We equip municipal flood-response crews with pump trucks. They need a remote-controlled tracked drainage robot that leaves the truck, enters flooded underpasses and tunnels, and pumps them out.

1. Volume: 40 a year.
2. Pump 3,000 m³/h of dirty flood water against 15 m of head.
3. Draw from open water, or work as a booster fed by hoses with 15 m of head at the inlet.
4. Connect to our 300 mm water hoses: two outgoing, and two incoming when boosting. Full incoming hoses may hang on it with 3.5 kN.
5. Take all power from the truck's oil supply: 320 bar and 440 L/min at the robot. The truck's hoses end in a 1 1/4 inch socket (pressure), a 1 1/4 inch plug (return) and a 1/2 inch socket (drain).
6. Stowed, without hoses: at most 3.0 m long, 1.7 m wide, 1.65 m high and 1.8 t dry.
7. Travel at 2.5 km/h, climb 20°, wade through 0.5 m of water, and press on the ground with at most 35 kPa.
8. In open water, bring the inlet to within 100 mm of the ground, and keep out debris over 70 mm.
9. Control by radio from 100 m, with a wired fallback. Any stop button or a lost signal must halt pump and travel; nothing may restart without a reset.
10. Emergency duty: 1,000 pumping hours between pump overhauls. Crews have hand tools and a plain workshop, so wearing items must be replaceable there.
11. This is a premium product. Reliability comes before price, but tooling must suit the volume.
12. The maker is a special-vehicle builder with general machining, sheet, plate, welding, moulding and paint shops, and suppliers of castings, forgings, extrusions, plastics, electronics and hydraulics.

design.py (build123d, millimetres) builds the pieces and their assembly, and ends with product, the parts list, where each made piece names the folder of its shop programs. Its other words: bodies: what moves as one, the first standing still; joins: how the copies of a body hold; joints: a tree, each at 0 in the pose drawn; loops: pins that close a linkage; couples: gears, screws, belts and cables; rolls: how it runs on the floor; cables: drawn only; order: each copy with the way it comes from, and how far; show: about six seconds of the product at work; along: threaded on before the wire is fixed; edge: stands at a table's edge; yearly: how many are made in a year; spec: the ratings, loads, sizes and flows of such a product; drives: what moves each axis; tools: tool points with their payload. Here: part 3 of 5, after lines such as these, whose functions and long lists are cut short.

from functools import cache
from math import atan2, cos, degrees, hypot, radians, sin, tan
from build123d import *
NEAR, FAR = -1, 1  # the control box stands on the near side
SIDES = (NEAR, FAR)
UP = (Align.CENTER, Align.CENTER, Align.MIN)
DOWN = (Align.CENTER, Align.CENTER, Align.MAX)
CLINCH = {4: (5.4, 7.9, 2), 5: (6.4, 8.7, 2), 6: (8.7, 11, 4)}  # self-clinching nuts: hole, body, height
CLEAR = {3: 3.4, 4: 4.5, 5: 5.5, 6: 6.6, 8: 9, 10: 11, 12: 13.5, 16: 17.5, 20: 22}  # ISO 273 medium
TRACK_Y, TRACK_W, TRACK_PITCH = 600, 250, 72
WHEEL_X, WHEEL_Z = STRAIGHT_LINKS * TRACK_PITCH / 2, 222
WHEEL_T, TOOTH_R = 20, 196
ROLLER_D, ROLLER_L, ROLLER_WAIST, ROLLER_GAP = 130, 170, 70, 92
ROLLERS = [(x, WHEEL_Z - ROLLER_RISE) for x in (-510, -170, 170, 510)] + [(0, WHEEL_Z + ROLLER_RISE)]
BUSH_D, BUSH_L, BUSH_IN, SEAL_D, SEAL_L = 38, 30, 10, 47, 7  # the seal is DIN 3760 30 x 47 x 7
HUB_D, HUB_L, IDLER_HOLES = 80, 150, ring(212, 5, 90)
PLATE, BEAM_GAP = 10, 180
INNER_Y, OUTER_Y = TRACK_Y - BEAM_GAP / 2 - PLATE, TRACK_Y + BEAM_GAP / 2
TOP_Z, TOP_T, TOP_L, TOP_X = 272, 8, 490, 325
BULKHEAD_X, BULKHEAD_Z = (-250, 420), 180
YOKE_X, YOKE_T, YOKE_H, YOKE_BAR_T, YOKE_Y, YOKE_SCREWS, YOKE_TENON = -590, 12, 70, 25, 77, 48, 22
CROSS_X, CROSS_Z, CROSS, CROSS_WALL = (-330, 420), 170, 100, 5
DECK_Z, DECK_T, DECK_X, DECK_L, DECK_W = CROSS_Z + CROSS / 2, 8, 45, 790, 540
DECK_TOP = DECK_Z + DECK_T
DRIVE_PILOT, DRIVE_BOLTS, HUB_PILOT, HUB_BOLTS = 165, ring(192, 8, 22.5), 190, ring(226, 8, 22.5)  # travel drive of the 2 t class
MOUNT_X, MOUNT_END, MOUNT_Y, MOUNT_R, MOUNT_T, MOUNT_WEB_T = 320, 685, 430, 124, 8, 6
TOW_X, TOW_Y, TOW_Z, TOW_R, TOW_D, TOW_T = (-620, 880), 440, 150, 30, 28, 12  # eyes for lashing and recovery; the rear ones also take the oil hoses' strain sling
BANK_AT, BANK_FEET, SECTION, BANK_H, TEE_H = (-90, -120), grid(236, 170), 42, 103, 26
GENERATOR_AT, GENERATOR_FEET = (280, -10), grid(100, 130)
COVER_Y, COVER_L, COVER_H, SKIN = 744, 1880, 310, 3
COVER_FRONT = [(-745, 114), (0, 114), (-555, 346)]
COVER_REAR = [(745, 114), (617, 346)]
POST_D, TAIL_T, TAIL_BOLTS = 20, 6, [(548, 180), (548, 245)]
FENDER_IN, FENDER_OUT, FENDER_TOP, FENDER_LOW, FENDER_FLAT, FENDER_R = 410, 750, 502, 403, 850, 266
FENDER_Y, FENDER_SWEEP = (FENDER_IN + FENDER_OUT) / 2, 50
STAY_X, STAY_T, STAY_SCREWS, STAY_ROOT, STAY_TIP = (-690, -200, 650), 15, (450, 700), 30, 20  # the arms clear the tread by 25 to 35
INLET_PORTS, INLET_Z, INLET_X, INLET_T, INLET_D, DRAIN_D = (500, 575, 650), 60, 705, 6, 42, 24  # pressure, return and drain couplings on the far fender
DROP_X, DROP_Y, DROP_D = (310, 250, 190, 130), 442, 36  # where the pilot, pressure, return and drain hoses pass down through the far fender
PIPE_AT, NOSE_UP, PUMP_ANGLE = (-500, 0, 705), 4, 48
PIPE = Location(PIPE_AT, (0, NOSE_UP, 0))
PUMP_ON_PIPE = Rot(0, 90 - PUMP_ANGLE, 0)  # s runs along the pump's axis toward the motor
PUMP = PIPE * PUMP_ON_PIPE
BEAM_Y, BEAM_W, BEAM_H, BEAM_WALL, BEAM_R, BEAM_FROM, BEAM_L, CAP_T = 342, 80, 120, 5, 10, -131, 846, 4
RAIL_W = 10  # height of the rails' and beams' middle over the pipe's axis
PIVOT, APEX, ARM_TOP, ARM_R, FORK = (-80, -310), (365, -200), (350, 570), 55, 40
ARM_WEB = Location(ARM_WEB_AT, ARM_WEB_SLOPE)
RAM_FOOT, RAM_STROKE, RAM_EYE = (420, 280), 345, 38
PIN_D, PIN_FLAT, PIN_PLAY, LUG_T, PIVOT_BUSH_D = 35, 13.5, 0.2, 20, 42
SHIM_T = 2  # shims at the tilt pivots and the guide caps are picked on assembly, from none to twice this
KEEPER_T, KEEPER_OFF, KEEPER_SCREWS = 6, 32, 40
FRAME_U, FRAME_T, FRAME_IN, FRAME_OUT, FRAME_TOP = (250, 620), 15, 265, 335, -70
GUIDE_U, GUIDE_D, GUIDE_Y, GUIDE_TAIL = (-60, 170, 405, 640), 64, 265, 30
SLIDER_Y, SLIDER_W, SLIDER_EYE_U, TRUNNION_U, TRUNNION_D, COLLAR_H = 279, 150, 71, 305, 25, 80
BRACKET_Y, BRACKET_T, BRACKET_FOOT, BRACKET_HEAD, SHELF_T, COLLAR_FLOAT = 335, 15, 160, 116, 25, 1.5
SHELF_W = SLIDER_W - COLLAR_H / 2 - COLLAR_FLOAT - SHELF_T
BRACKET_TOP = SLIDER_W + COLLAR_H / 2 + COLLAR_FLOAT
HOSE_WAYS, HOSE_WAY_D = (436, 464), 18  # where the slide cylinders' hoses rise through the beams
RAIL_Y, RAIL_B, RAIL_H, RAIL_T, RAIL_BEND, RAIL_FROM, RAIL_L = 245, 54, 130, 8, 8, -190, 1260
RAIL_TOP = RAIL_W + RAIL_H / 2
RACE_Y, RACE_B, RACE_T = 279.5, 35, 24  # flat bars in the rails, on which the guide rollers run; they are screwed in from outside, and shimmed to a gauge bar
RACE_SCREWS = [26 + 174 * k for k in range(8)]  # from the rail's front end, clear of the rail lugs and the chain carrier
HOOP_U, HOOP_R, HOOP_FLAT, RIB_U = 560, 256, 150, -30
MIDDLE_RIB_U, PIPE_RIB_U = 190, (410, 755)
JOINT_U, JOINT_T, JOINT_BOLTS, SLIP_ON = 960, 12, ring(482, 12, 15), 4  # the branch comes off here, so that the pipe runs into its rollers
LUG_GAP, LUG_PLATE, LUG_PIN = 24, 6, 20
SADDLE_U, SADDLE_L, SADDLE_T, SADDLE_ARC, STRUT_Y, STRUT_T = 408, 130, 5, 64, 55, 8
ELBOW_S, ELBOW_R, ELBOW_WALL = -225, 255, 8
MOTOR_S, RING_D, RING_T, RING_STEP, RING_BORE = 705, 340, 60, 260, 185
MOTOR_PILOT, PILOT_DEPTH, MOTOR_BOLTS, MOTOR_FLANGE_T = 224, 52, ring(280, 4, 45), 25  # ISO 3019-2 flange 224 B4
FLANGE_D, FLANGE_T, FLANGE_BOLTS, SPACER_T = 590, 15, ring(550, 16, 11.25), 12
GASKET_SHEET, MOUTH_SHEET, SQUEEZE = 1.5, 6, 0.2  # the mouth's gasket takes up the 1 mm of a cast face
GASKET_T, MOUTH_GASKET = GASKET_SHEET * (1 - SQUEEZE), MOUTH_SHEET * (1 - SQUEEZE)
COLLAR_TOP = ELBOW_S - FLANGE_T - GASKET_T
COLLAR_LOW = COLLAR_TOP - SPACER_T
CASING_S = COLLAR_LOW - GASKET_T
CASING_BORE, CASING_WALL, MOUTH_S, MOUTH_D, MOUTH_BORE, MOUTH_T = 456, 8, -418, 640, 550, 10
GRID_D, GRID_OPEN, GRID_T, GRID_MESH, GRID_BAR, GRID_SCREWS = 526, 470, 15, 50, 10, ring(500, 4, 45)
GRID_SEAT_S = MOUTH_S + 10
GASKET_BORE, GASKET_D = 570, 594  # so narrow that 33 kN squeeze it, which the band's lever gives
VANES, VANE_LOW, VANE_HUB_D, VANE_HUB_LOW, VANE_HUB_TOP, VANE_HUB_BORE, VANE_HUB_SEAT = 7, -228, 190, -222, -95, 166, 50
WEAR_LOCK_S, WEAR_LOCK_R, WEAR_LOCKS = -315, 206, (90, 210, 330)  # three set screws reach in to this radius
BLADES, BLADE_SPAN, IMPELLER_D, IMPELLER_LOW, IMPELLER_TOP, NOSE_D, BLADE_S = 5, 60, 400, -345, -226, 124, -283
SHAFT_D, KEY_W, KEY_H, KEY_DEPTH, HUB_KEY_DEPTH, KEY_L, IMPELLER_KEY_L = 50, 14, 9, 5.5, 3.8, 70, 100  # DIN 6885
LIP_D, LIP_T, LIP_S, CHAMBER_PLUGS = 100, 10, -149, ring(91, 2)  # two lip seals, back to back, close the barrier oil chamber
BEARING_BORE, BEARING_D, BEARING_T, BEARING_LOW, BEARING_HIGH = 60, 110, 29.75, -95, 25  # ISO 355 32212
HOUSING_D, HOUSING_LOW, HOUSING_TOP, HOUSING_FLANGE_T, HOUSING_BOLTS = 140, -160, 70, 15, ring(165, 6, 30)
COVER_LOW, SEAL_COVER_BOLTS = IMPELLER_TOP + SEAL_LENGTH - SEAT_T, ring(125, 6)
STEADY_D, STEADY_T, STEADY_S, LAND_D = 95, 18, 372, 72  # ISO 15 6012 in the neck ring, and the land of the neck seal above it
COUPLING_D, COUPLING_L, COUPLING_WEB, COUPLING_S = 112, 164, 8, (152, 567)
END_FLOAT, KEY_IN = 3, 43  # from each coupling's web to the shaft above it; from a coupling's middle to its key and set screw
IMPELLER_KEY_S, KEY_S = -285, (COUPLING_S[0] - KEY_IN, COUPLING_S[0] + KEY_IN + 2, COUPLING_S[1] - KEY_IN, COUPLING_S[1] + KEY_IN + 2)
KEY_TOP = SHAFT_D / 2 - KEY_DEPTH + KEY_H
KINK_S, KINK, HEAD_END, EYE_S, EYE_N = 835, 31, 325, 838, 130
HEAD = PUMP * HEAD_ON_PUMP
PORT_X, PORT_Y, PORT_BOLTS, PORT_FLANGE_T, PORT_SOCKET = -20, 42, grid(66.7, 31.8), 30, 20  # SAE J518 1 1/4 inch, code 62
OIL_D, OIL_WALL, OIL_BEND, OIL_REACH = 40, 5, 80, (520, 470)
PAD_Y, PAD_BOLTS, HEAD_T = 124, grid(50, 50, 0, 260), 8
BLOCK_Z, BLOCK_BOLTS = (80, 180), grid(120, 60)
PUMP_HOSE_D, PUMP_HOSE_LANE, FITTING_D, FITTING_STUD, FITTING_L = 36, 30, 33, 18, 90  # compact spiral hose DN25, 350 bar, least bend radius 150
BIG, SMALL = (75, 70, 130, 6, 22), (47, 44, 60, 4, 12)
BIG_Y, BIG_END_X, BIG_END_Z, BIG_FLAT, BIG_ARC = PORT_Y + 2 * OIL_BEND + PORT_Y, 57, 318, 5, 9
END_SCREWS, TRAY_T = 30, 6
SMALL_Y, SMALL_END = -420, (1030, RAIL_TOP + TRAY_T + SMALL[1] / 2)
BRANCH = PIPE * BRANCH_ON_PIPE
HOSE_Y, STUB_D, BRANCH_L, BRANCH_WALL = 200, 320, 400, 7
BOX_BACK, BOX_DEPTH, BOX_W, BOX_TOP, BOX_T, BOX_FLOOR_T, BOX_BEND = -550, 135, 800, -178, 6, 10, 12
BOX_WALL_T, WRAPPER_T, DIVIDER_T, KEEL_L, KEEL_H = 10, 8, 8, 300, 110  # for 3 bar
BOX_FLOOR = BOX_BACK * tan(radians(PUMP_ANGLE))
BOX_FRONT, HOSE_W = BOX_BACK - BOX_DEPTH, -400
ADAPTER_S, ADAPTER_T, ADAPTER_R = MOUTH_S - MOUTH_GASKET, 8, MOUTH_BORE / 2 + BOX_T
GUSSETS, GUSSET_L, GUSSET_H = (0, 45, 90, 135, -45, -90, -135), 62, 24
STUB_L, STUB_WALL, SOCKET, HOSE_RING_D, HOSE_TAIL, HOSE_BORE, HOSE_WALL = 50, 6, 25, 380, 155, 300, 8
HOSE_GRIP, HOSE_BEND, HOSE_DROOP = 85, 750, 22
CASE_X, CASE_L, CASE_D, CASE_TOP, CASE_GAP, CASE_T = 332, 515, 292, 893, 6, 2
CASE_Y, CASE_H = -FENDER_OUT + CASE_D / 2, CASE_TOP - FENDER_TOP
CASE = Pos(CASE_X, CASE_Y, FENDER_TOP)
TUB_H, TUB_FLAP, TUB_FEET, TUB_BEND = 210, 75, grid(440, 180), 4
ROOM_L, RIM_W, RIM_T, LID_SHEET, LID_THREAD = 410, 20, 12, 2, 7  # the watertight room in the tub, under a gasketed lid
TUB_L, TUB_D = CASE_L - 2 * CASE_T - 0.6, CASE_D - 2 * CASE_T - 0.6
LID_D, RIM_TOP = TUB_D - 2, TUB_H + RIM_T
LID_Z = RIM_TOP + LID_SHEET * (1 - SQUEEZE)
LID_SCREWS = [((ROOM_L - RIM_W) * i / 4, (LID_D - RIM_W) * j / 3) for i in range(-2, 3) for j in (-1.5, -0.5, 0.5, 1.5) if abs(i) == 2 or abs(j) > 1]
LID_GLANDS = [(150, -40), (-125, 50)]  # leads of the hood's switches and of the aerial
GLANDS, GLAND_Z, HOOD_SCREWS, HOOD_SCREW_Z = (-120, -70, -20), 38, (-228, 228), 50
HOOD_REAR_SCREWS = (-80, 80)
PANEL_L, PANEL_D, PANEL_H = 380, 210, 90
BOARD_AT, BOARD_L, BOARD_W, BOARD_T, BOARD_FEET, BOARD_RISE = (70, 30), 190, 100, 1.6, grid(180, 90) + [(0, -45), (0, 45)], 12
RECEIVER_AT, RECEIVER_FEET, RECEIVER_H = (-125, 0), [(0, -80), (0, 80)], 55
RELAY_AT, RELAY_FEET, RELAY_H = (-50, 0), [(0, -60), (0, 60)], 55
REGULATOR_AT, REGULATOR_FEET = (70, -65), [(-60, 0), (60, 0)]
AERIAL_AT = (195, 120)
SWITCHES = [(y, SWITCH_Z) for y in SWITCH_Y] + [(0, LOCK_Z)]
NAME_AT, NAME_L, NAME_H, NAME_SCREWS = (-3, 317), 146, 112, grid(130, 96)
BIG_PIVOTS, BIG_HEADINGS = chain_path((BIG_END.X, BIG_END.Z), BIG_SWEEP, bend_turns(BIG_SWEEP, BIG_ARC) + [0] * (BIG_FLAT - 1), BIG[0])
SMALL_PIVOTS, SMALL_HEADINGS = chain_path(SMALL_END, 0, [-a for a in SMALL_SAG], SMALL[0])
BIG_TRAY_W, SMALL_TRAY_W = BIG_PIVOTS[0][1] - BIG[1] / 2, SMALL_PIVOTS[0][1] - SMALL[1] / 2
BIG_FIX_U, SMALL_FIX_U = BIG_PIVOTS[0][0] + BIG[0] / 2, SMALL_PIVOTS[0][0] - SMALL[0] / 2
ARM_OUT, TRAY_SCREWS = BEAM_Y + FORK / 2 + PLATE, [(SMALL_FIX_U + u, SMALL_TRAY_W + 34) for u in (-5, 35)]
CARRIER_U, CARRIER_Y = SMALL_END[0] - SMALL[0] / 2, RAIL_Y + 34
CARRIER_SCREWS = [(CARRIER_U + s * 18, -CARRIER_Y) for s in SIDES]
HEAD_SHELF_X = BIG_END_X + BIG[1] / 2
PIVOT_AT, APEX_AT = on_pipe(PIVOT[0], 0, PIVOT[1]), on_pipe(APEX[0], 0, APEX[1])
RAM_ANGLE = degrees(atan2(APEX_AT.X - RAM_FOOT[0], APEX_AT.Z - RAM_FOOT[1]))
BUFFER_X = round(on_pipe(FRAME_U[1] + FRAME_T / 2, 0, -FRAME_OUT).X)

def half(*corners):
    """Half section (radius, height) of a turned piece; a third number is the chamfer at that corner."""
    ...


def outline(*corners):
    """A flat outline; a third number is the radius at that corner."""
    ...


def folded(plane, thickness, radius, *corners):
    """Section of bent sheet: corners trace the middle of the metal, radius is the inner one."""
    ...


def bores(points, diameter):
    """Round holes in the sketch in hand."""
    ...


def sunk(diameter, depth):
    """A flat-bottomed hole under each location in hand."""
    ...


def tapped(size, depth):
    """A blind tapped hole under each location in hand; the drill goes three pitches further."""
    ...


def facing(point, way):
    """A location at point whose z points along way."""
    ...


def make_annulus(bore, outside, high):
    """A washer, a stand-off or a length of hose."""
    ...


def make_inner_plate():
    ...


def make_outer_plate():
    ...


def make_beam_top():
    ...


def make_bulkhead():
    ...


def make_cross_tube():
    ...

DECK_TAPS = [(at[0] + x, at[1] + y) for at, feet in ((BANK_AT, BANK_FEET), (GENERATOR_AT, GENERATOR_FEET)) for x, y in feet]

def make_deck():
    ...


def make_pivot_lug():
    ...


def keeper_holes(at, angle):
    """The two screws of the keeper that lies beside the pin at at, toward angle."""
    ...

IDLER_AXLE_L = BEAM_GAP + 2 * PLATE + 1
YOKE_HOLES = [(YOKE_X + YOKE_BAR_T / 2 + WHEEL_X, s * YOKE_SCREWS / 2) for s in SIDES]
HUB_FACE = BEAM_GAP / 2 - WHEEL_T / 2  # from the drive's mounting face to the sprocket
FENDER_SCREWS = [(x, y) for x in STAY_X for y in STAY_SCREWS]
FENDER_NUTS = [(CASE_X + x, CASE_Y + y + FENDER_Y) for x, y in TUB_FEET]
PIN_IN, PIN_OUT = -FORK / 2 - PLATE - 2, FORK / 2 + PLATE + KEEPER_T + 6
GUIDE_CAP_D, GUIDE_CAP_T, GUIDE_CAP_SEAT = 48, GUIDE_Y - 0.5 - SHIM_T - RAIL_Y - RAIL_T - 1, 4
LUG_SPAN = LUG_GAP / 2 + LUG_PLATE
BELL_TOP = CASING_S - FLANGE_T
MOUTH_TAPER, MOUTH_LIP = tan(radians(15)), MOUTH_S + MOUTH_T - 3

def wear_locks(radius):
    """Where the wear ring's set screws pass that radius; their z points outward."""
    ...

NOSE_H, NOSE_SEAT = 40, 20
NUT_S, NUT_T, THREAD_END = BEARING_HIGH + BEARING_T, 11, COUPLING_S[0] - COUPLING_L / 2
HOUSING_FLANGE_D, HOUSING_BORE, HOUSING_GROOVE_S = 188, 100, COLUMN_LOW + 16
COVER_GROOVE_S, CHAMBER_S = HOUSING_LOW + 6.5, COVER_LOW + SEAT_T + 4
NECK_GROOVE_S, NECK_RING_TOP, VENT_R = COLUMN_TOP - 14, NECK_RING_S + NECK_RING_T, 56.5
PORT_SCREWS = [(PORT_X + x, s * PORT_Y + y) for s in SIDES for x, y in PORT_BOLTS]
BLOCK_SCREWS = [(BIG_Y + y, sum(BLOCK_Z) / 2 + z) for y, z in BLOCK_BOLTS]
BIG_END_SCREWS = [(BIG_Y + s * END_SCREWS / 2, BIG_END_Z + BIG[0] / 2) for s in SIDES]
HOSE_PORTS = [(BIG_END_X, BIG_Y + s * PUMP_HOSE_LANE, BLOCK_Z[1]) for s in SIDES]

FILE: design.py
@cache
def make_valve_block():
    with BuildPart() as part:
        with Locations((HEAD_SHELF_X, BIG_Y, BLOCK_Z[0])):
            Box(HEAD_SHELF_X - PORT_X + 50, 166, BLOCK_Z[1] - BLOCK_Z[0], align=(Align.MAX, Align.CENTER, Align.MIN))
        chamfer(part.edges().filter_by(Axis.Y).group_by(Axis.X)[0].sort_by(Axis.Z)[0], 40)
        with Locations(*[(x, BIG_Y + y, BLOCK_Z[1]) for x, y in PORT_SCREWS]):
            sunk(12, 26)
        with Locations(*[(PORT_X, BIG_Y + s * PORT_Y, BLOCK_Z[1]) for s in SIDES]):
            sunk(OIL_D - 2 * OIL_WALL, 30)
        with Locations(*[facing((HEAD_SHELF_X, y, z), (1, 0, 0)) for y, z in BLOCK_SCREWS]):
            sunk(10, 22)
        with Locations(*HOSE_PORTS):
            sunk(FITTING_D, FITTING_STUD + 2)
    return part.part


@cache
def make_hose_end():
    with BuildPart() as part:  # stud, nut and crimped ferrule
        with BuildSketch():
            RegularPolygon(23, 6, major_radius=False)
        extrude(amount=24)
        revolve(half((0, -FITTING_STUD), (FITTING_D / 2, -FITTING_STUD, 1), (FITTING_D / 2, 28), (23, 28, 2), (23, FITTING_L, 1), (0, FITTING_L)), Axis.Z)
    return part.part


@cache
def make_head_bracket():
    t = HEAD_T
    x, y, z0, z1 = HEAD_SHELF_X + t / 2, PAD_Y + t / 2, BLOCK_Z[0], BIG_END_Z + 50
    with BuildPart() as part:
        extrude(folded(Plane.XY.offset(z0), t, 12, (-45, y), (x, y), (x, BIG_Y + 83)), z1 - z0, dir=(0, 0, 1))
        for z, away in ((z0, 1), (z1, -1)):
            extrude(Plane.XZ * outline((-45, z), (HEAD_SHELF_X - 40, z), (-45, z + away * 65)), 2 * y, both=True, mode=Mode.SUBTRACT)
        with Locations(*[facing((x, PAD_Y + t, z), (0, 1, 0)) for x, z in PAD_BOLTS]):
            sunk(CLEAR[10], t)
        for holes, size in ((BLOCK_SCREWS, 10), (BIG_END_SCREWS, 6)):
            with Locations(*[facing((HEAD_SHELF_X + t, y, z), (1, 0, 0)) for y, z in holes]):
                sunk(CLEAR[size], t)
    return part.part


@cache
def make_chain_carrier():
    inner, outer = 14 - CARRIER_Y, SMALL_Y - SMALL[2] / 2
    with BuildPart() as part:
        with BuildSketch():
            add(outline((CARRIER_U - 32, inner, 6), (CARRIER_U - 18, outer, 6), (CARRIER_U + 18, outer, 6), (CARRIER_U + 32, inner, 6)))
            bores(CARRIER_SCREWS, CLEAR[5])
            bores([(CARRIER_U, SMALL_Y + s * END_SCREWS / 2) for s in SIDES], CLEAR[6])
        extrude(amount=TRAY_T)
    return part.part


# ---------------------------------------------------------------- manifold


@cache
def make_mouth_gasket():
    return make_annulus(GASKET_BORE, GASKET_D, MOUTH_SHEET)


@cache
def make_manifold_flange():
    return make_annulus(MOUTH_BORE - 10, MOUTH_D, ADAPTER_T)


@cache
def make_band_half():
    r, low, top = MOUTH_D / 2, ADAPTER_S - ADAPTER_T, MOUTH_S + MOUTH_T - 3
    grip, lip = top + 12 * MOUTH_TAPER, 4.5
    with BuildPart() as part:
        revolve(half((r - 12, low - lip), (r + 7, low - lip, 1.5), (r + 7, MOUTH_S - 3), (r + 5, MOUTH_S - 3), (r + 5, MOUTH_S), (r + 7, MOUTH_S), (r + 7, top + lip + 1, 1.5), (r - 12, grip + lip), (r - 12, grip), (r, top), (r, low), (r - 12, low)), Axis.Z)
        split(bisect_by=Plane.XZ)
    return part.part


@cache
def make_band_latch():
    """The band's other half, with the over-centre lever."""
    r = MOUTH_D / 2
    with BuildPart() as part:
        add(mirror(make_band_half(), Plane.XZ, mode=Mode.PRIVATE))
        with BuildSketch(Plane.XY.offset(MOUTH_S - 9)):
            add(outline((10 - r, 2), (-r - 7.5, 2), (-r - 7.5, -30), (-r - 22, -25, 6), (-r - 34, 90, 100), (-r - 92, 290, 3), (-r - 82, 294, 3), (-r - 16, 100), (30 - r, 104)))
            Circle(r + 2, mode=Mode.SUBTRACT)
        extrude(amount=15)
    return part.part


@cache
def make_manifold_collar():
    back = Plane(PUMP_ON_PIPE.inverse() * Pos(BOX_BACK, 0, 0) * Rot(0, 90, 0))
    floor = Plane(PUMP_ON_PIPE.inverse() * Pos(0, 0, BOX_FLOOR))
    with BuildPart() as core:
        with Locations((0, 0, ADAPTER_S - ADAPTER_T)):
            Cylinder(ADAPTER_R, 600, align=DOWN)
        split(bisect_by=back)
        split(bisect_by=floor)
    with BuildPart() as part:
        thicken(core.faces().filter_by(GeomType.CYLINDER), -BOX_T)
    return part.part


@cache
def make_gusset():
    with BuildPart() as part:
        extrude(outline((0, 0), (GUSSET_H, 0), (GUSSET_H, -8), (4, -GUSSET_L), (0, -GUSSET_L)), BOX_T)
    return part.part


@cache
def make_manifold_wrapper():
    y, w = (BOX_W - WRAPPER_T) / 2, BOX_TOP - WRAPPER_T / 2
    with BuildPart() as part:
        extrude(folded(Plane.YZ.offset(BOX_FRONT), WRAPPER_T, BOX_BEND, (-y, BOX_FLOOR), (-y, w), (y, w), (y, BOX_FLOOR)), BOX_DEPTH, dir=(1, 0, 0))
    return part.part


def manifold_wall():
    y, top = BOX_W / 2 - WRAPPER_T - 0.2, BOX_TOP - WRAPPER_T - 0.2
    return outline((-y, BOX_FLOOR), (y, BOX_FLOOR), (y, top, BOX_BEND), (-y, top, BOX_BEND))


@cache
def make_manifold_front():
    with BuildPart() as part:
        with BuildSketch():
            add(manifold_wall())
            bores([(s * HOSE_Y, HOSE_W) for s in SIDES], STUB_D - 2 * STUB_WALL)
        extrude(amount=BOX_WALL_T)
    return part.part


@cache
def make_manifold_back():
    r = ADAPTER_R - 12
    with BuildPart() as part:
        with BuildSketch():
            add(manifold_wall())
            with Locations((0, BOX_FLOOR)):
                Ellipse(r, r / cos(radians(PUMP_ANGLE)), mode=Mode.SUBTRACT)
        extrude(amount=BOX_WALL_T)
    return part.part


@cache
def make_manifold_divider():
    """It stands between the two inlets, stays the front wall, and runs on as a keel along the floor."""
    front, back, top = BOX_FRONT + BOX_WALL_T, BOX_BACK - BOX_WALL_T, BOX_TOP - WRAPPER_T - 0.2
    with BuildPart() as part:
        extrude(outline((front, BOX_FLOOR), (back + KEEL_L, BOX_FLOOR), (back + KEEL_L, BOX_FLOOR + 15), (back, BOX_FLOOR + KEEL_H, 60), (back, top), (front, top)), DIVIDER_T)
    return part.part


@cache
def make_manifold_floor():
    r = ADAPTER_R + 8
    with BuildPart() as part:
        with BuildSketch():
            with Locations((BOX_BACK, 0)):
                Ellipse(r / sin(radians(PUMP_ANGLE)), r)
                Rectangle(4 * r, 4 * r, align=(Align.MAX, Align.CENTER), mode=Mode.SUBTRACT)
                Rectangle(BOX_DEPTH, BOX_W, align=(Align.MAX, Align.CENTER))
        extrude(amount=BOX_FLOOR_T)
    return part.part


@cache
def make_hose_stub():
    return make_annulus(STUB_D - 2 * STUB_WALL, STUB_D, STUB_L)


@cache
def make_hose_coupling():
    r, bore, tail, end = HOSE_RING_D / 2, HOSE_BORE / 2 - 6, HOSE_BORE / 2 + 3, HOSE_TAIL + 75
    seam = [(r, 68), (r - 5, 68), (r - 5, 72), (r, 72)]
    with BuildPart() as part:
        revolve(half((STUB_D / 2 + 0.5, 0), (168, 0), (168, 12), (176, 12), (176, 20), (170, 20), (170, 26), (r, 26, 4), *seam, (r, 114, 4), (176, 114), (176, HOSE_TAIL - 5, 2), (tail, HOSE_TAIL - 5), (tail, end, 2), (bore, end), (bore, HOSE_TAIL - 14), (168, HOSE_TAIL - 14), (168, 105), (r - 9, 105), (r - 9, 35), (bore + 10, 35), (bore + 10, SOCKET), (STUB_D / 2 + 0.5, SOCKET)), Axis.Z)
        with Locations((0, 0, 113)):
            with PolarLocations(180, 6, 15):
                Box(16, 14, 32, align=UP)  # lugs for the coupling spanner
    return part.part


@cache
def make_hose():
    with BuildPart() as part:
        with BuildSketch() as wall:
            Circle(HOSE_BORE / 2 + HOSE_WALL)
            Circle(HOSE_BORE / 2, mode=Mode.SUBTRACT)
        extrude(amount=HOSE_GRIP)
        revolve(Pos(0, 0, HOSE_GRIP) * wall.sketch, Axis((-HOSE_BEND, 0, HOSE_GRIP), (0, -1, 0)), HOSE_DROOP)
    return part.part


@cache
def make_hose_band():
    r = HOSE_BORE / 2 + HOSE_WALL
    with BuildPart() as part:
        revolve(half((r - 0.5, 0), (r + 14, 0, 2), (r + 14, 76, 3), (r - 0.5, 76)), Axis.Z)
        with Locations((0, 0, 14)):
            with PolarLocations(r + 15, 3, 75):
                Box(12, 36, 48, align=UP)  # the three clamping lugs
    return part.part

# ---------------------------------------------------------------- control box


@cache
def make_tub():
    t, spare = SKIN, SKIN + TUB_BEND + 1
    x, y = (TUB_L - t) / 2, (TUB_D - t) / 2
    with BuildPart() as part:  # its feet and the hood's screws lie outside the watertight room
        extrude(folded(Plane.XZ, t, TUB_BEND, (-x, TUB_FLAP), (-x, t / 2), (x, t / 2), (x, TUB_FLAP)), TUB_D / 2 - spare, both=True)
        extrude(folded(Plane.YZ, t, TUB_BEND, (-y, TUB_H), (-y, t / 2), (y, t / 2), (y, TUB_H)), TUB_L / 2 - spare, both=True)
        with Locations(*[(*p, t) for p in TUB_FEET]):
            sunk(CLEAR[6], t)
        with Locations(*[facing((x, TUB_D / 2, GLAND_Z), (0, 1, 0)) for x in GLANDS]):
            sunk(20.4, t)
        with Locations(*[facing(p, way) for p, way in hood_screws(TUB_L, TUB_D)]):
            sunk(CLINCH[6][0], t)
    return part.part


@cache
def make_tub_end():
    y = TUB_D / 2 - SKIN - 0.1
    with BuildPart() as part:  # seal-welded into the tub
        extrude(outline((-y, SKIN, TUB_BEND + 0.1), (y, SKIN, TUB_BEND + 0.1), (y, TUB_H), (-y, TUB_H)), SKIN)
    return part.part


def lid_plan(opening):
    with BuildSketch() as plan:
        RectangleRounded(ROOM_L, LID_D, 2)
        if opening:
            RectangleRounded(ROOM_L - 2 * RIM_W, LID_D - 2 * RIM_W, 8, mode=Mode.SUBTRACT)
    return plan.sketch


@cache
def make_tub_rim():
    with BuildPart() as part:  # its threads are blind
        extrude(lid_plan(True), RIM_T)
        with Locations(*[(x, y, RIM_T) for x, y in LID_SCREWS]):
            tapped(5, LID_THREAD)
    return part.part


@cache
def make_lid_gasket():
    with BuildPart() as part:
        with BuildSketch():
            add(lid_plan(True))
            bores(LID_SCREWS, CLEAR[5])
        extrude(amount=LID_SHEET)
    return part.part


@cache
def make_tub_lid():
    with BuildPart() as part:
        with BuildSketch():
            add(lid_plan(False))
            bores(LID_SCREWS, CLEAR[5])
            bores(LID_GLANDS, 20.4)
        extrude(amount=SKIN)
    return part.part


def hood_screws(length, depth):
    """Where the hood's screws pass a box of that size, and the way they face."""
    return [((x, depth / 2, HOOD_SCREW_Z), (0, 1, 0)) for x in HOOD_SCREWS] + [((length / 2, y, HOOD_SCREW_Z), (1, 0, 0)) for y in HOOD_REAR_SCREWS]


@cache
def make_hood_wall():
    t = CASE_T
    x, y, back = (CASE_L - t) / 2, (CASE_D - t) / 2, CASE_D / 2 - t
    with BuildPart() as part:
        extrude(folded(Plane.XY.offset(CASE_GAP), t, 2, (-x, back), (-x, -y), (x, -y), (x, back)), CASE_H - t - CASE_GAP, dir=(0, 0, 1))
        extrude(Plane.YZ * outline((back - 3, CASE_H - t), (back, CASE_H - t - 3), (back, CASE_H - t)), CASE_L, both=True, mode=Mode.SUBTRACT)
        with Locations(*[facing(p, way) for p, way in hood_screws(CASE_L, CASE_D)[2:]]):
            sunk(CLEAR[6], t)
        with Locations(*[facing((CASE_L / 2, y, z), (1, 0, 0)) for y, z in SWITCHES]):
            sunk(22.4, t)  # IEC 60947-5-1
        with Locations(*[facing((NAME_AT[0] + x, -CASE_D / 2, NAME_AT[1] + z), (0, -1, 0)) for x, z in NAME_SCREWS]):
            sunk(CLINCH[4][0], t)
    return part.part


@cache
def make_hood_top():
    t = CASE_T
    y, z = (CASE_D - t) / 2, CASE_H - t / 2
    with BuildPart() as part:
        extrude(folded(Plane.YZ, t, 2, (-CASE_D / 2, z), (y, z), (y, CASE_GAP)), CASE_L / 2, both=True)
        with Locations((GLANDS[1], y, 0)):
            Box(GLANDS[2] - GLANDS[0] + 44, 2 * t, GLAND_Z + 22, align=UP, mode=Mode.SUBTRACT)
        with Locations(*[facing(p, way) for p, way in hood_screws(CASE_L, CASE_D)[:2]]):
            sunk(CLEAR[6], t)
        with Locations((*AERIAL_AT, CASE_H)):
            sunk(10.4, t)
    return part.part


BOARD_POSTS = [(BOARD_AT[0] + x, BOARD_AT[1] + y) for x, y in BOARD_FEET]
PANEL_NUTS = [(at[0] + x, at[1] + y) for at, feet in ((RECEIVER_AT, RECEIVER_FEET), (REGULATOR_AT, REGULATOR_FEET), (RELAY_AT, RELAY_FEET)) for x, y in feet]


@cache
def make_panel():
    t, x = SKIN, (PANEL_L - SKIN) / 2
    with BuildPart() as part:  # it holds the electrics above the wading line
        extrude(folded(Plane.XZ, t, TUB_BEND, (-x, t), (-x, PANEL_H - t / 2), (x, PANEL_H - t / 2), (x, t)), PANEL_D / 2, both=True)
        for points, diameter in ((BOARD_POSTS, 4.2), (PANEL_NUTS, CLINCH[5][0])):
            with Locations(*[(*p, PANEL_H) for p in points]):
                sunk(diameter, t)
    return part.part


@cache
def make_board():
    with BuildPart() as part:
        with BuildSketch():
            Rectangle(BOARD_L, BOARD_W)
            bores(BOARD_FEET, 3.2)
        extrude(amount=BOARD_T)
    return part.part


def potted_unit(length, depth, height, feet):
    """A sealed electronic unit on a foot plate."""
    with BuildPart() as part:
        with BuildSketch():
            RectangleRounded(max(length, 2 * feet[1][0] + 16), max(depth, 2 * feet[1][1] + 16), 5)
            bores(feet, CLEAR[5])
        extrude(amount=3)
        with BuildSketch():
            RectangleRounded(length, depth, 8)
        extrude(amount=height)
        fillet(part.edges().group_by(Axis.Z)[-1], 3)
    return part.part


@cache
def make_receiver():
    return potted_unit(100, 140, RECEIVER_H, RECEIVER_FEET)


@cache
def make_safety_relay():
    return potted_unit(25, 100, RELAY_H, RELAY_FEET)


@cache
def make_regulator():
    return potted_unit(100, 60, 35, REGULATOR_FEET)


@cache
def make_gland():
    with BuildPart() as part:
        revolve(half((6, -12), (10, -12), (10, 0), (13, 0), (13, 6), (11, 6), (11, 9), (12.5, 9), (12.5, 22, 3), (6, 22)), Axis.Z)
    return part.part


@cache
def make_aerial():
    with BuildPart() as part:
        revolve(half((0, -14), (5, -14), (5, 0), (9, 0), (9, 8), (4, 16), (3, 170, 1.5), (0, 170)), Axis.Z)
    return part.part


SWITCH_BODY = [(0, -45), (10, -45), (10, -14), (11, -14), (11, 0), (15, 0), (15, 8)]


@cache
def make_stop_button():
    with BuildPart() as part:
        revolve(half(*SWITCH_BODY, (10, 8), (10, 16), (20, 16), (20, 28, 5), (0, 28)), Axis.Z)
    return part.part


@cache
def make_mode_switch():
    with BuildPart() as part:
        revolve(half(*SWITCH_BODY, (0, 8)), Axis.Z)
        Box(26, 7, 24, align=UP)
    return part.part


@cache
def make_reset_button():
    with BuildPart() as part:
        revolve(half(*SWITCH_BODY, (11, 8), (11, 12, 1), (0, 12)), Axis.Z)
    return part.part


@cache
def make_key_switch():
    with BuildPart() as part:
        revolve(half(*SWITCH_BODY, (11, 8), (11, 12, 1), (0, 12)), Axis.Z)
        with Locations((0, 0, 12)):
            Box(2, 8, 6, align=DOWN, mode=Mode.SUBTRACT)  # keyhole
    return part.part


@cache
def make_name_plate():
    with BuildPart() as part:
        with BuildSketch():
            RectangleRounded(NAME_L, NAME_H, 3)
            bores(NAME_SCREWS, CLEAR[4])
        extrude(amount=1)
    return part.part


REMOTE_L, REMOTE_D, REMOTE_BASE, REMOTE_TOP = 200, 125, 68, 100


@cache
def make_remote_base():
    with BuildPart() as part:
        with BuildSketch():
            RectangleRounded(REMOTE_L - 22, REMOTE_D - 16, 22)
        extrude(amount=REMOTE_BASE, taper=-4)
        fillet(part.edges().group_by(Axis.Z)[0], 8)
    return part.part


@cache
def make_remote_top():
    with BuildPart() as part:
        with BuildSketch(Plane.XY.offset(REMOTE_BASE)):
            RectangleRounded(REMOTE_L, REMOTE_D, 26)
        extrude(amount=REMOTE_TOP - REMOTE_BASE)
        fillet(part.edges().group_by(Axis.Z)[-1], 5)
    return part.part


@cache
def make_remote_guard():
    """The control panel with its joysticks and switches, and the guard rails over them."""
    x, y = REMOTE_L / 2 - 14, REMOTE_D / 2 - 22
    with BuildPart() as part:
        with BuildSketch(Plane.XY.offset(REMOTE_TOP)):
            RectangleRounded(REMOTE_L - 12, REMOTE_D - 12, 20)
        extrude(amount=4)
        for s in SIDES:
            with BuildLine(Plane.YZ.offset(s * x * 0.96)) as rail:
                FilletPolyline((-y, REMOTE_TOP + 2), (-y, REMOTE_TOP + 66), (y, REMOTE_TOP + 66), (y, REMOTE_TOP + 2), radius=22)
            with BuildSketch(Plane((s * x * 0.96, -y, REMOTE_TOP + 2))):
                Circle(8)
            sweep(path=rail.wire())
        with Locations((0, 0, REMOTE_TOP + 66)):
            Cylinder(7, 2 * x * 0.96, rotation=(0, 90, 0))
        with Locations((-40, -12, REMOTE_TOP + 2), (40, -12, REMOTE_TOP + 2)):
            Cone(18, 6, 24, align=UP)
            Cylinder(7, 46, align=UP)
        with Locations((0, 35, REMOTE_TOP + 2)):
            with GridLocations(28, 0, 4, 1):
                Cylinder(4, 22, align=UP)
    return part.part


PENDANT_L, PENDANT_D, PENDANT_BASE = 220, 150, 42
PENDANT_PLUG = (-PENDANT_L / 2 - 10, -PENDANT_D / 2 + 10, 15)


@cache
def make_pendant_base():
    with BuildPart() as part:
        extrude(Plane.XZ * outline((-PENDANT_L / 2, 0, 12), (PENDANT_L / 2 - 60, 0, 40), (PENDANT_L / 2, PENDANT_BASE + 22), (-PENDANT_L / 2, PENDANT_BASE - 10)), PENDANT_D / 2, both=True)
        with Locations(facing(PENDANT_PLUG, (0, 1, 0))):
            Cylinder(14, 90, align=UP)  # the cable's plug
    return part.part


@cache
def make_pendant_top():
    slope = Plane(Location((0, 0, PENDANT_BASE + 6), (0, -degrees(atan2(32, PENDANT_L)), 0)))
    with BuildPart() as part:
        with BuildSketch(slope):
            RectangleRounded(PENDANT_L + 12, PENDANT_D + 12, 18)
        extrude(amount=48, taper=6)
        with BuildSketch(slope.offset(20)):
            RectangleRounded(PENDANT_L - 24, PENDANT_D - 24, 10)
        extrude(amount=40, mode=Mode.SUBTRACT)
        with Locations(slope.offset(20)):
            with GridLocations(60, 60, 3, 2):
                Cone(14, 6, 34, align=UP)
    return part.part


# ---------------------------------------------------------------- where each copy stands


def upright(side, y, thickness, x=0.0, z=0.0):
    """A flat piece drawn in x and z, between y and y + thickness out from the middle."""
    return Pos(x, side * y + thickness * (side == FAR), z) * Rot(90, 0, 0)


def outward(side, x, y, z):
    """A round piece at y out from the middle, its axis pointing outward."""
    return Pos(x, side * y, z) * Rot(-90 * side, 0, 0)


def across(side, x, y=0.0, z=0.0):
    """A flat piece drawn in y and z, its +y toward that side, its thickness along side times x."""
    return Location(Plane((x, y, z), x_dir=(0, side, 0), z_dir=(side, 0, 0)))


def level(side, z, thickness, x=0.0):
    """A flat piece drawn in x and y for the far side, between z and z + thickness."""
    return Pos(x, 0, z + thickness * (side == NEAR)) * Rot(90 - 90 * side, 0, 0)


def on_axis(s, flip=False):
    return PUMP * Pos(0, 0, s) * Rot(180 * flip, 0, 0)


def link_places(pivots, headings, y):
    return [PIPE * Pos(u, y, w) * Rot(90, 0, 0) * Rot(0, 0, a) for (u, w), a in zip(pivots, headings)]


FLIP = Rot(180, 0, 0)
BOTH_WAYS = (Pos(0, 0, 0), FLIP)
ARM_Y = (BEAM_Y - FORK / 2 - PLATE, BEAM_Y + FORK / 2)
TRACKS = [Pos(0, s * TRACK_Y, WHEEL_Z) * Rot(90, 0, 0) for s in SIDES]
ROLLER_AT = [outward(s, x, TRACK_Y, z) for s in SIDES for x, z in ROLLERS]
IDLER_AT = [outward(s, -WHEEL_X, TRACK_Y, WHEEL_Z) for s in SIDES]
WHEELS = [(at, ROLLER_L) for at in ROLLER_AT] + [(at, HUB_L) for at in IDLER_AT]
DRIVE_AT = [outward(s, WHEEL_X, INNER_Y + PLATE, WHEEL_Z) for s in SIDES]
YOKE_AT = [at * way * Pos(0, 0, YOKE_Y) for at in IDLER_AT for way in BOTH_WAYS]
ADJUSTER_AT = [Location(Plane((BULKHEAD_X[0], s * TRACK_Y, WHEEL_Z), x_dir=(0, 0, s), z_dir=(-1, 0, 0))) for s in SIDES]
RAM_AT = [Pos(RAM_FOOT[0], s * BEAM_Y, RAM_FOOT[1]) * Rot(0, RAM_ANGLE, 0) for s in SIDES]
PIN_AT = [
    *[PIPE * Pos(u, s * BEAM_Y, w) * Rot(0, -turn, 0) * Rot(-90 * s, 0, 0) for (u, w), turn in ((PIVOT, 14), (APEX, 194)) for s in SIDES],
    *[Pos(RAM_FOOT[0], s * BEAM_Y, RAM_FOOT[1]) * Rot(0, 90, 0) * Rot(90 * s, 0, 0) for s in SIDES],
]
KEEPER_AT = [at * Pos(0, 0, FORK / 2 + PLATE) for at in PIN_AT]
GUIDE_AT = [PIPE * outward(s, u, GUIDE_Y, RAIL_W) for s in SIDES for u in GUIDE_U]
BRACKET_AT = [PIPE * Pos(TRUNNION_U, 0, 0) * Rot(0, 0, 90 - 90 * s) for s in SIDES]
SLIDER_AT = [PIPE * Pos(TRUNNION_U, s * SLIDER_Y, SLIDER_W) * Rot(0, 90, 0) for s in SIDES]
LUG_PIN_AT = [PIPE * outward(s, SLIDER_EYE_U, SLIDER_Y, SLIDER_W) for s in SIDES]
BIG_AT, SMALL_AT = link_places(BIG_PIVOTS, BIG_HEADINGS, BIG_Y), link_places(SMALL_PIVOTS, SMALL_HEADINGS, SMALL_Y)
PORT_AT = [HEAD * Pos(PORT_X, y + s * PORT_Y, z) for y, z in ((0, HEAD_END), (BIG_Y, BLOCK_Z[1])) for s in SIDES]
STUB_AT = [PIPE * Pos(BOX_FRONT, s * HOSE_Y, HOSE_W) * Rot(0, -90, 0) for s in SIDES]
HOSE_AT = [at * Pos(0, 0, STUB_L - SOCKET) for at in STUB_AT] + [BRANCH * Pos(BRANCH_L - SOCKET, s * HOSE_Y, 0) * Rot(0, 90, 0) for s in SIDES]
INLET_AT = [Pos(INLET_X, y, FENDER_TOP + INLET_Z) * Rot(0, 90, 0) for y in INLET_PORTS]
GLAND_AT = [CASE * facing((x, TUB_D / 2, GLAND_Z), (0, 1, 0)) for x in GLANDS] + [CASE * Pos(*p, LID_Z + SKIN) for p in LID_GLANDS]
AERIAL = CASE * Pos(*AERIAL_AT, CASE_H)
SWITCH_AT = [CASE * facing((CASE_L / 2, y, z), (1, 0, 0)) for y, z in SWITCHES]
NAME = CASE * Pos(NAME_AT[0], -CASE_D / 2, NAME_AT[1]) * Rot(90, 0, 0)
REMOTE = Pos(295, -530, CASE_TOP)
PENDANT = Pos(-58, -612, FENDER_TOP) * Rot(0, 0, 10)

AT = {
    # undercarriage
    "Cross tube": [Pos(x, 0, CROSS_Z) * Rot(90, 0, 0) for x in CROSS_X],
    "Inner plate": [upright(s, INNER_Y, PLATE) for s in SIDES],
    "Outer plate": [upright(s, OUTER_Y, PLATE) for s in SIDES],
    "Beam top": [Pos(x, s * TRACK_Y, TOP_Z) for s in SIDES for x in (-TOP_X, TOP_X)],
    "Bulkhead": [across(1, x, s * TRACK_Y, WHEEL_Z) for s in SIDES for x in BULKHEAD_X],
    "Deck": [Pos(0, 0, DECK_Z)],
    "Pivot lug": [upright(s, BEAM_Y - LUG_T / 2, LUG_T, PIVOT_AT.X, PIVOT_AT.Z) for s in SIDES],
    "Ram lug": [upright(s, y, PLATE, *RAM_FOOT) for s in SIDES for y in ARM_Y],
    "Drive gusset": [level(s, z, MOUNT_T) for s in SIDES for z in (WHEEL_Z - MOUNT_R - MOUNT_T, WHEEL_Z + MOUNT_R)],
    "Drive web": [upright(s, MOUNT_Y, MOUNT_WEB_T) for s in SIDES],
    "Tow lug": [level(s, TOW_Z, TOW_T, TOW_X[0]) for s in SIDES],
    "Fender stay": [across(s, x - s * STAY_T / 2) for s in SIDES for x in STAY_X[:2]],
    "Rear stay": [across(s, STAY_X[2] - s * STAY_T / 2) for s in SIDES],
    "Long post": [outward(s, x, OUTER_Y + PLATE, z) for s in SIDES for x, z in COVER_FRONT],
    "Tail plate": [upright(s, OUTER_Y + PLATE, TAIL_T) for s in SIDES],
    "Short post": [outward(s, x, OUTER_Y + PLATE + TAIL_T, z) for s in SIDES for x, z in COVER_REAR],
    "Tail bolt": [outward(s, x, OUTER_Y + PLATE + TAIL_T, z) for s in SIDES for x, z in TAIL_BOLTS],
    "Track roller": ROLLER_AT,
    "Roller axle": ROLLER_AT,
    "Idler hub": IDLER_AT,
    "Idler disc": [at * Pos(0, 0, -WHEEL_T / 2) for at in IDLER_AT],
    "Idler axle": IDLER_AT,
    "Bush": [at * way * Pos(0, 0, length / 2 - BUSH_IN - BUSH_L) for at, length in WHEELS for way in BOTH_WAYS],
    "Wheel seal": [at * way * Pos(0, 0, length / 2) * FLIP for at, length in WHEELS for way in BOTH_WAYS],
    "Idler washer": [at * way * Pos(0, 0, IDLER_AXLE_L / 2) for at in IDLER_AT for way in BOTH_WAYS],
    "Roller bolt": [at * FLIP * Pos(0, 0, BEAM_GAP / 2 + PLATE) for at in ROLLER_AT],
    "Idler bolt": [at * FLIP * Pos(0, 0, IDLER_AXLE_L / 2 + 4) for at in IDLER_AT],
    "Grease bolt": [at * Pos(0, 0, BEAM_GAP / 2 + PLATE) for at in ROLLER_AT] + [at * Pos(0, 0, IDLER_AXLE_L / 2 + 4) for at in IDLER_AT],
    "Yoke arm": YOKE_AT,
    "Yoke bar": [across(1, YOKE_X, s * TRACK_Y, WHEEL_Z) for s in SIDES],
    "Yoke screw": [at * Pos(x, y, YOKE_T) for at in YOKE_AT for x, y in YOKE_HOLES],
    "Adjuster body": ADJUSTER_AT,
    "Adjuster spring": ADJUSTER_AT,
    "Yoke bolt": [facing((YOKE_X, s * TRACK_Y, WHEEL_Z), (-1, 0, 0)) for s in SIDES],
    "Adjuster bolt": [facing((BULKHEAD_X[0] + PLATE, s * TRACK_Y, WHEEL_Z), (1, 0, 0)) for s in SIDES],
    "Drive case": DRIVE_AT,
    "Drive hub": DRIVE_AT,
    "Drive bolt": [at * Pos(x, y, -PLATE) * FLIP for at in DRIVE_AT for x, y in DRIVE_BOLTS],
    "Sprocket": [at * Pos(0, 0, HUB_FACE) for at in DRIVE_AT],
    "Sprocket bolt": [at * Pos(x, y, HUB_FACE + WHEEL_T) for at in DRIVE_AT for x, y in HUB_BOLTS],
    "Track": TRACKS,
    "Side cover": [upright(s, COVER_Y, SKIN) for s in SIDES],
    "Cover screw": [outward(s, x, COVER_Y + SKIN, z) for s in SIDES for x, z in COVER_FRONT + COVER_REAR],
    "Near fender": [Pos(0, -FENDER_Y, FENDER_TOP)],
    "Far fender": [Pos(0, FENDER_Y, FENDER_TOP)],
    "Skirt": [upright(s, y, SKIN, 0, FENDER_TOP) for s in SIDES for y in (FENDER_IN, FENDER_OUT - SKIN)],
    "Fender nut": [Pos(x, y - FENDER_Y, FENDER_TOP - SKIN) * FLIP for x, y in FENDER_NUTS],
    "Fender grommet": [Pos(x, DROP_Y, FENDER_TOP) for x in DROP_X],
    "Fender screw": [Pos(x, s * y, FENDER_TOP) for s in SIDES for x, y in FENDER_SCREWS if (s, x) != (FAR, STAY_X[2])],
    "Inlet bracket": [Pos(0, 0, FENDER_TOP)],
    "Inlet bolt": [Pos(STAY_X[2], y, FENDER_TOP + INLET_T) for y in STAY_SCREWS],
    "Oil coupling": INLET_AT[:1],
    "Pump valve": INLET_AT[:1],
    "Return coupling": INLET_AT[1:2],
    "Return socket": INLET_AT[1:2],
    "Drain coupling": INLET_AT[2:],
    "Coupling nut": [at * Pos(0, 0, INLET_T) for at in INLET_AT[:2]],
    "Drain nut": [INLET_AT[2] * Pos(0, 0, INLET_T)],
    "Valve bank": [Pos(*BANK_AT, DECK_TOP)],
    "Generator": [Pos(*GENERATOR_AT, DECK_TOP)],
    "Deck bolt": [Pos(x, y, DECK_TOP + 8) for x, y in DECK_TAPS],
    "Buffer": [Pos(BUFFER_X, 0, DECK_TOP)],
    "Buffer nut": [Pos(BUFFER_X, 0, DECK_Z) * FLIP],
    # cradle
    "Cradle beam": [PIPE * Pos(0, s * BEAM_Y, RAIL_W) for s in SIDES],
    "Beam cap": [PIPE * across(1, u, s * BEAM_Y, RAIL_W) for s in SIDES for u in (BEAM_FROM - CAP_T, BEAM_FROM + BEAM_L)],
    "Grommet": [PIPE * Pos(u, s * BEAM_Y, RAIL_W) * way * Pos(0, 0, BEAM_H / 2) for s in SIDES for u in HOSE_WAYS for way in BOTH_WAYS],
    "Swing arm": [PIPE * upright(s, y, PLATE) for s in SIDES for y in ARM_Y],
    "Arm web": [PIPE * upright(s, BEAM_Y, 0) * ARM_WEB * Pos(0, PLATE / 2) * Rot(90, 0, 0) for s in SIDES],
    "Front frame": [PIPE * across(1, FRAME_U[0])],
    "Rear frame": [PIPE * across(1, FRAME_U[1])],
    "Pivot bush": [at * way * Pos(0, 0, LUG_T / 2) for at in PIN_AT[:2] for way in BOTH_WAYS],
    "Pivot shim": [at * way * Pos(0, 0, FORK / 2 - SHIM_T - 0.3) for at in PIN_AT[:2] for way in BOTH_WAYS],
    "Pivot pin": PIN_AT,
    "Grease nipple": [at * Pos(0, 0, PIN_OUT) for at in PIN_AT],
    "Keeper": KEEPER_AT,
    "Keeper bolt": [at * Pos(x, y, KEEPER_T) for at in KEEPER_AT for x, y in keeper_holes((0, 0), 0)],
    "Ram barrel": RAM_AT,
    "Ram rod": RAM_AT,
    "Guide pin": GUIDE_AT,
    "Guide roller": GUIDE_AT,
    "Guide bush": GUIDE_AT,
    "Guide shim": [at * Pos(0, 0, -0.5) * FLIP for at in GUIDE_AT],
    "Guide cap": [at * Pos(0, 0, -0.5 - SHIM_T) * FLIP for at in GUIDE_AT],
    "Guide screw": [at * Pos(0, 0, -0.5 - SHIM_T - GUIDE_CAP_SEAT) * FLIP for at in GUIDE_AT],
    "Trunnion bracket": [at * upright(FAR, BRACKET_Y, BRACKET_T) for at in BRACKET_AT],
    "Trunnion cap": [at * Pos(0, 0, BRACKET_TOP) for at in BRACKET_AT],
    "Trunnion shelf": [at * Pos(0, 0, SHELF_W) for at in BRACKET_AT],
    "Shelf bolt": [at * facing((0, BRACKET_Y + BRACKET_T, SHELF_W + SHELF_T / 2), (0, 1, 0)) for at in BRACKET_AT],
    "Slider barrel": SLIDER_AT,
    "Slider rod": SLIDER_AT,
    "Big tray": [PIPE],
    "Small tray": [PIPE],
    "Tray screw": [PIPE * outward(NEAR, u, ARM_OUT + TRAY_T, w) for u, w in TRAY_SCREWS],
    "Big chain end": [BIG_AT[0], BIG_AT[-1]],
    "Big chain link": BIG_AT[1:-1],
    "Chain pivot": [at * way * Pos(0, 0, BIG[2] / 2) for at in BIG_AT[1:] for way in BOTH_WAYS],
    "Small chain end": [SMALL_AT[0], SMALL_AT[-1]],
    "Small chain link": SMALL_AT[1:-1],
    "Chain screw": [
        *[PIPE * Pos(u, y + s * END_SCREWS / 2, w - TRAY_T) * FLIP for u, y, w in ((BIG_FIX_U, BIG_Y, BIG_TRAY_W), (SMALL_FIX_U, SMALL_Y, SMALL_TRAY_W)) for s in SIDES],
        *[PIPE * Pos(CARRIER_U, SMALL_Y + s * END_SCREWS / 2, RAIL_TOP) * FLIP for s in SIDES],
    ],
    "Long chain screw": [HEAD * facing((HEAD_SHELF_X + HEAD_T, y, z), (1, 0, 0)) for y, z in BIG_END_SCREWS],
    # pipe and pump
    "Elbow": [PIPE],
    "Pipe": [PIPE],
    "Hoop": [PIPE * across(1, HOOP_U)],
    "Pipe flange": [PIPE * across(1, JOINT_U - JOINT_T)],
    "Spool gasket": [PIPE * across(1, JOINT_U + (GASKET_T - GASKET_SHEET) / 2)],
    "Spool flange": [PIPE * across(1, JOINT_U + GASKET_T)],
    "Spool screw": [PIPE * across(1, JOINT_U - JOINT_T) * Pos(x, y) * FLIP for x, y in JOINT_BOLTS],
    "Spool": [PIPE],
    "Branch": [BRANCH],
    "Rail rib": [PIPE * across(s, RIB_U + PLATE * (s == NEAR)) for s in SIDES],
    "Middle rib": [PIPE * across(s, MIDDLE_RIB_U + PLATE * (s == NEAR)) for s in SIDES],
    "Pipe rib": [PIPE * across(s, u + PLATE * (s == NEAR)) for s in SIDES for u in PIPE_RIB_U],
    "Rail": [PIPE * Pos(0, s * RAIL_Y, RAIL_W) * Rot(90 - 90 * s, 0, 0) for s in SIDES],
    "Rail race": [PIPE * Pos(RAIL_FROM, s * RACE_Y, RAIL_W + up * ((RAIL_H - RACE_T) / 2 - RAIL_T)) * Rot(90 - 90 * up, 0, 0) for s in SIDES for up in SIDES],
    "Race screw": [PIPE * Pos(RAIL_FROM + x, s * RACE_Y, RAIL_W + up * RAIL_H / 2) * Rot(90 - 90 * up, 0, 0) for s in SIDES for up in SIDES for x in RACE_SCREWS],
    "Rail lug": [PIPE * upright(s, y, LUG_PLATE, SLIDER_EYE_U, SLIDER_W) for s in SIDES for y in (SLIDER_Y - LUG_SPAN, SLIDER_Y + LUG_GAP / 2)],
    "Lug pin": LUG_PIN_AT,
    "Lug washer": [at * Pos(0, 0, LUG_SPAN + 0.3) for at in LUG_PIN_AT],
    "Lug screw": [at * Pos(0, 0, LUG_SPAN + 2.3) for at in LUG_PIN_AT],
    "Saddle": [PIPE * Pos(SADDLE_U, 0, 0) * Rot(-SADDLE_ARC / 2, 0, 0)],
    "Strut": [PIPE * upright(s, STRUT_Y, STRUT_T) for s in SIDES],
    "Chain carrier": [PIPE * Pos(0, 0, RAIL_TOP)],
    "Carrier washer": [PIPE * Pos(*p, RAIL_TOP + TRAY_T) for p in CARRIER_SCREWS],
    "Carrier screw": [PIPE * Pos(*p, RAIL_TOP + TRAY_T + 1) for p in CARRIER_SCREWS],
    "Elbow flange": [on_axis(ELBOW_S - FLANGE_T)],
    "Neck ring": [PUMP],
    "Motor ring": [PUMP],
    "Flange gasket": [on_axis(s + (GASKET_T - GASKET_SHEET) / 2) for s in (COLLAR_TOP, CASING_S)],
    "Spacer ring": [on_axis(COLLAR_LOW)],
    "Casing flange": [on_axis(BELL_TOP)],
    "Casing": [PUMP],
    "Casing bolt": [PUMP * Pos(x, y, BELL_TOP) * FLIP for x, y in FLANGE_BOLTS],
    "Inlet grid": [on_axis(GRID_SEAT_S - GRID_T)],
    "Grid screw": [PUMP * Pos(x, y, GRID_SEAT_S - GRID_T) * FLIP for x, y in GRID_SCREWS],
    "Vane ring": [PUMP],
    "Wear ring": [PUMP],
    "Wear ring screw": [PUMP * at for at in wear_locks(WEAR_LOCK_R + 12)],
    "Bearing housing": [PUMP],
    "Housing screw": [PUMP * Pos(x, y, VANE_HUB_TOP + HOUSING_FLANGE_T) for x, y in HOUSING_BOLTS],
    "Vent screw": [PUMP * Pos(-VENT_R, 0, NECK_RING_TOP)],
    "Bearing cup": [on_axis(BEARING_LOW - BEARING_T), on_axis(NUT_S, True)],
    "Bearing cone": [on_axis(BEARING_LOW - BEARING_T), on_axis(NUT_S, True)],
    "Locknut": [on_axis(NUT_S)],
    "Seal cover": [PUMP],
    "Seal cover screw": [PUMP * Pos(x, y, COVER_LOW) * FLIP for x, y in SEAL_COVER_BOLTS],
    "Chamber plug": [PUMP * Pos(x, y, COVER_LOW) * FLIP for x, y in CHAMBER_PLUGS],
    "Cover O-ring": [on_axis(COVER_GROOVE_S)],
    "Column O-ring": [on_axis(HOUSING_GROOVE_S), on_axis(NECK_GROOVE_S)],
    "Oil seal": [on_axis(LIP_S), on_axis(LIP_S + 2 * LIP_T, True)],
    "Neck seal": [on_axis(NECK_RING_TOP - LIP_T)],
    "Steady inner ring": [on_axis(STEADY_S)],
    "Steady outer ring": [on_axis(STEADY_S)],
    "Seal seat": [on_axis(COVER_LOW)],
    "Seal head": [on_axis(IMPELLER_TOP)],
    "Pump shaft": [PUMP],
    "Drive shaft": [PUMP],

    "Impeller key": [PUMP * Pos(SHAFT_D / 2 - KEY_DEPTH, 0, IMPELLER_KEY_S)],
    "Key": [PUMP * Pos(SHAFT_D / 2 - KEY_DEPTH, 0, s) for s in KEY_S],
    "Lower coupling": [on_axis(COUPLING_S[0])],
    "Shaft coupling": [on_axis(COUPLING_S[1])],
    "Coupling screw": [on_axis(s) * facing((KEY_TOP + 20, 0, -KEY_IN), (1, 0, 0)) for s in COUPLING_S],
    "Column": [PUMP],
    "Impeller": [PUMP],
    "Nose": [on_axis(IMPELLER_LOW, True)],
    "Nose screw": [on_axis(IMPELLER_LOW - NOSE_SEAT, True)],
    "Motor case": [PUMP],
    "Motor shaft": [PUMP],
    "Motor screw": [PUMP * Pos(x, y, MOTOR_S + MOTOR_FLANGE_T) for x, y in MOTOR_BOLTS],
    "Lifting eye": [PUMP * Location(Plane((-EYE_N, 0, EYE_S), x_dir=(0, 1, 0), z_dir=(-1, 0, 0)))],
    "Head bracket": [HEAD],
    "Valve block": [HEAD],
    "Hose end": [HEAD * Pos(*p) for p in HOSE_PORTS],
    "Head bolt": [*[HEAD * facing((x, PAD_Y + HEAD_T, z), (0, 1, 0)) for x, z in PAD_BOLTS], *[HEAD * facing((HEAD_SHELF_X + HEAD_T, y, z), (1, 0, 0)) for y, z in BLOCK_SCREWS]],
    "Port flange": PORT_AT,
    "Port screw": [at * Pos(x, y, PORT_FLANGE_T) for at in PORT_AT for x, y in PORT_BOLTS],
    "Pressure pipe": [HEAD],
    "Return pipe": [HEAD],
    # manifold
    "Mouth gasket": [on_axis(ADAPTER_S)],
    "Manifold flange": [on_axis(ADAPTER_S - ADAPTER_T)],
    "Band half": [PUMP],
    "Band latch": [PUMP],
    "Manifold collar": [PUMP],
    "Gusset": [on_axis(ADAPTER_S - ADAPTER_T) * Rot(0, 0, 180 + a) * Pos(ADAPTER_R + 0.1, BOX_T / 2, 0) * Rot(90, 0, 0) for a in GUSSETS],
    "Manifold wrapper": [PIPE],
    "Manifold front": [PIPE * across(1, BOX_FRONT)],
    "Manifold back": [PIPE * across(1, BOX_BACK - BOX_WALL_T)],
    "Manifold divider": [PIPE * upright(FAR, -DIVIDER_T / 2, DIVIDER_T)],
    "Manifold floor": [PIPE * Pos(0, 0, BOX_FLOOR - BOX_FLOOR_T)],
    "Hose stub": STUB_AT,
    "Hose coupling": HOSE_AT,
    "Hose": [at * Pos(0, 0, HOSE_TAIL - 5) for at in HOSE_AT],
    "Hose band": [at * Pos(0, 0, HOSE_TAIL - 2) for at in HOSE_AT],
    # control box
    "Tub": [CASE],
    "Tub end": [CASE * across(s, s * (ROOM_L / 2 - SKIN)) for s in SIDES],
    "Tub rim": [CASE * Pos(0, 0, TUB_H)],
    "Lid gasket": [CASE * Pos(0, 0, (RIM_TOP + LID_Z - LID_SHEET) / 2)],
    "Tub lid": [CASE * Pos(0, 0, LID_Z)],
    "Lid screw": [CASE * Pos(*p, LID_Z + SKIN) for p in LID_SCREWS],
    "Panel": [CASE],
    "Tub nut": [CASE * facing(p, -Vector(*way)) * Pos(0, 0, SKIN) for p, way in hood_screws(TUB_L, TUB_D)],
    "Panel nut": [CASE * Pos(*p, PANEL_H - SKIN) * FLIP for p in PANEL_NUTS],
    "Tub screw": [CASE * Pos(*p, SKIN) for p in TUB_FEET],
    "Board post": [CASE * Pos(*p, PANEL_H - SKIN) for p in BOARD_POSTS],
    "Driver board": [CASE * Pos(*BOARD_AT, PANEL_H - SKIN + BOARD_RISE)],
    "Board screw": [CASE * Pos(*p, PANEL_H - SKIN + BOARD_RISE + BOARD_T) for p in BOARD_POSTS],
    "Receiver": [CASE * Pos(*RECEIVER_AT, PANEL_H)],
    "Regulator": [CASE * Pos(*REGULATOR_AT, PANEL_H)],
    "Safety relay": [CASE * Pos(*RELAY_AT, PANEL_H)],
    "Panel screw": [CASE * Pos(*p, PANEL_H + 3) for p in PANEL_NUTS],
    "Gland": GLAND_AT,
    "Gland nut": [at * Pos(0, 0, -SKIN) * FLIP for at in GLAND_AT],
    "Hood wall": [CASE],
    "Hood top": [CASE],
    "Hood screw": [CASE * facing(p, way) for p, way in hood_screws(CASE_L, CASE_D)],
    "Aerial": [AERIAL],
    "Aerial nut": [AERIAL * Pos(0, 0, -CASE_T) * FLIP],
    "Stop button": SWITCH_AT[:1],
    "Mode switch": SWITCH_AT[1:2],
    "Reset button": SWITCH_AT[2:3],
    "Key switch": SWITCH_AT[3:],
    "Stop nut": [at * Pos(0, 0, -CASE_T) * FLIP for at in SWITCH_AT],
    "Name plate": [NAME],
    "Name nut": [NAME * Pos(x, y, -CASE_T) * FLIP for x, y in NAME_SCREWS],
    "Name screw": [NAME * Pos(x, y, 1) for x, y in NAME_SCREWS],
    "Transmitter base": [REMOTE],
    "Transmitter top": [REMOTE],
    "Transmitter guard": [REMOTE],
    "Pendant base": [PENDANT],
    "Pendant top": [PENDANT],
}

if __name__ == "__main__":
    assembly = Compound(children=[
        *[at * make_cross_tube() for at in AT["Cross tube"]],  # Cross tube
        *[at * make_inner_plate() for at in AT["Inner plate"]],  # Inner plate
        *[at * make_outer_plate() for at in AT["Outer plate"]],  # Outer plate
        *[at * make_beam_top() for at in AT["Beam top"]],  # Beam top
        *[at * make_bulkhead() for at in AT["Bulkhead"]],  # Bulkhead
        *[at * make_deck() for at in AT["Deck"]],  # Deck
        *[at * make_pivot_lug() for at in AT["Pivot lug"]],  # Pivot lug
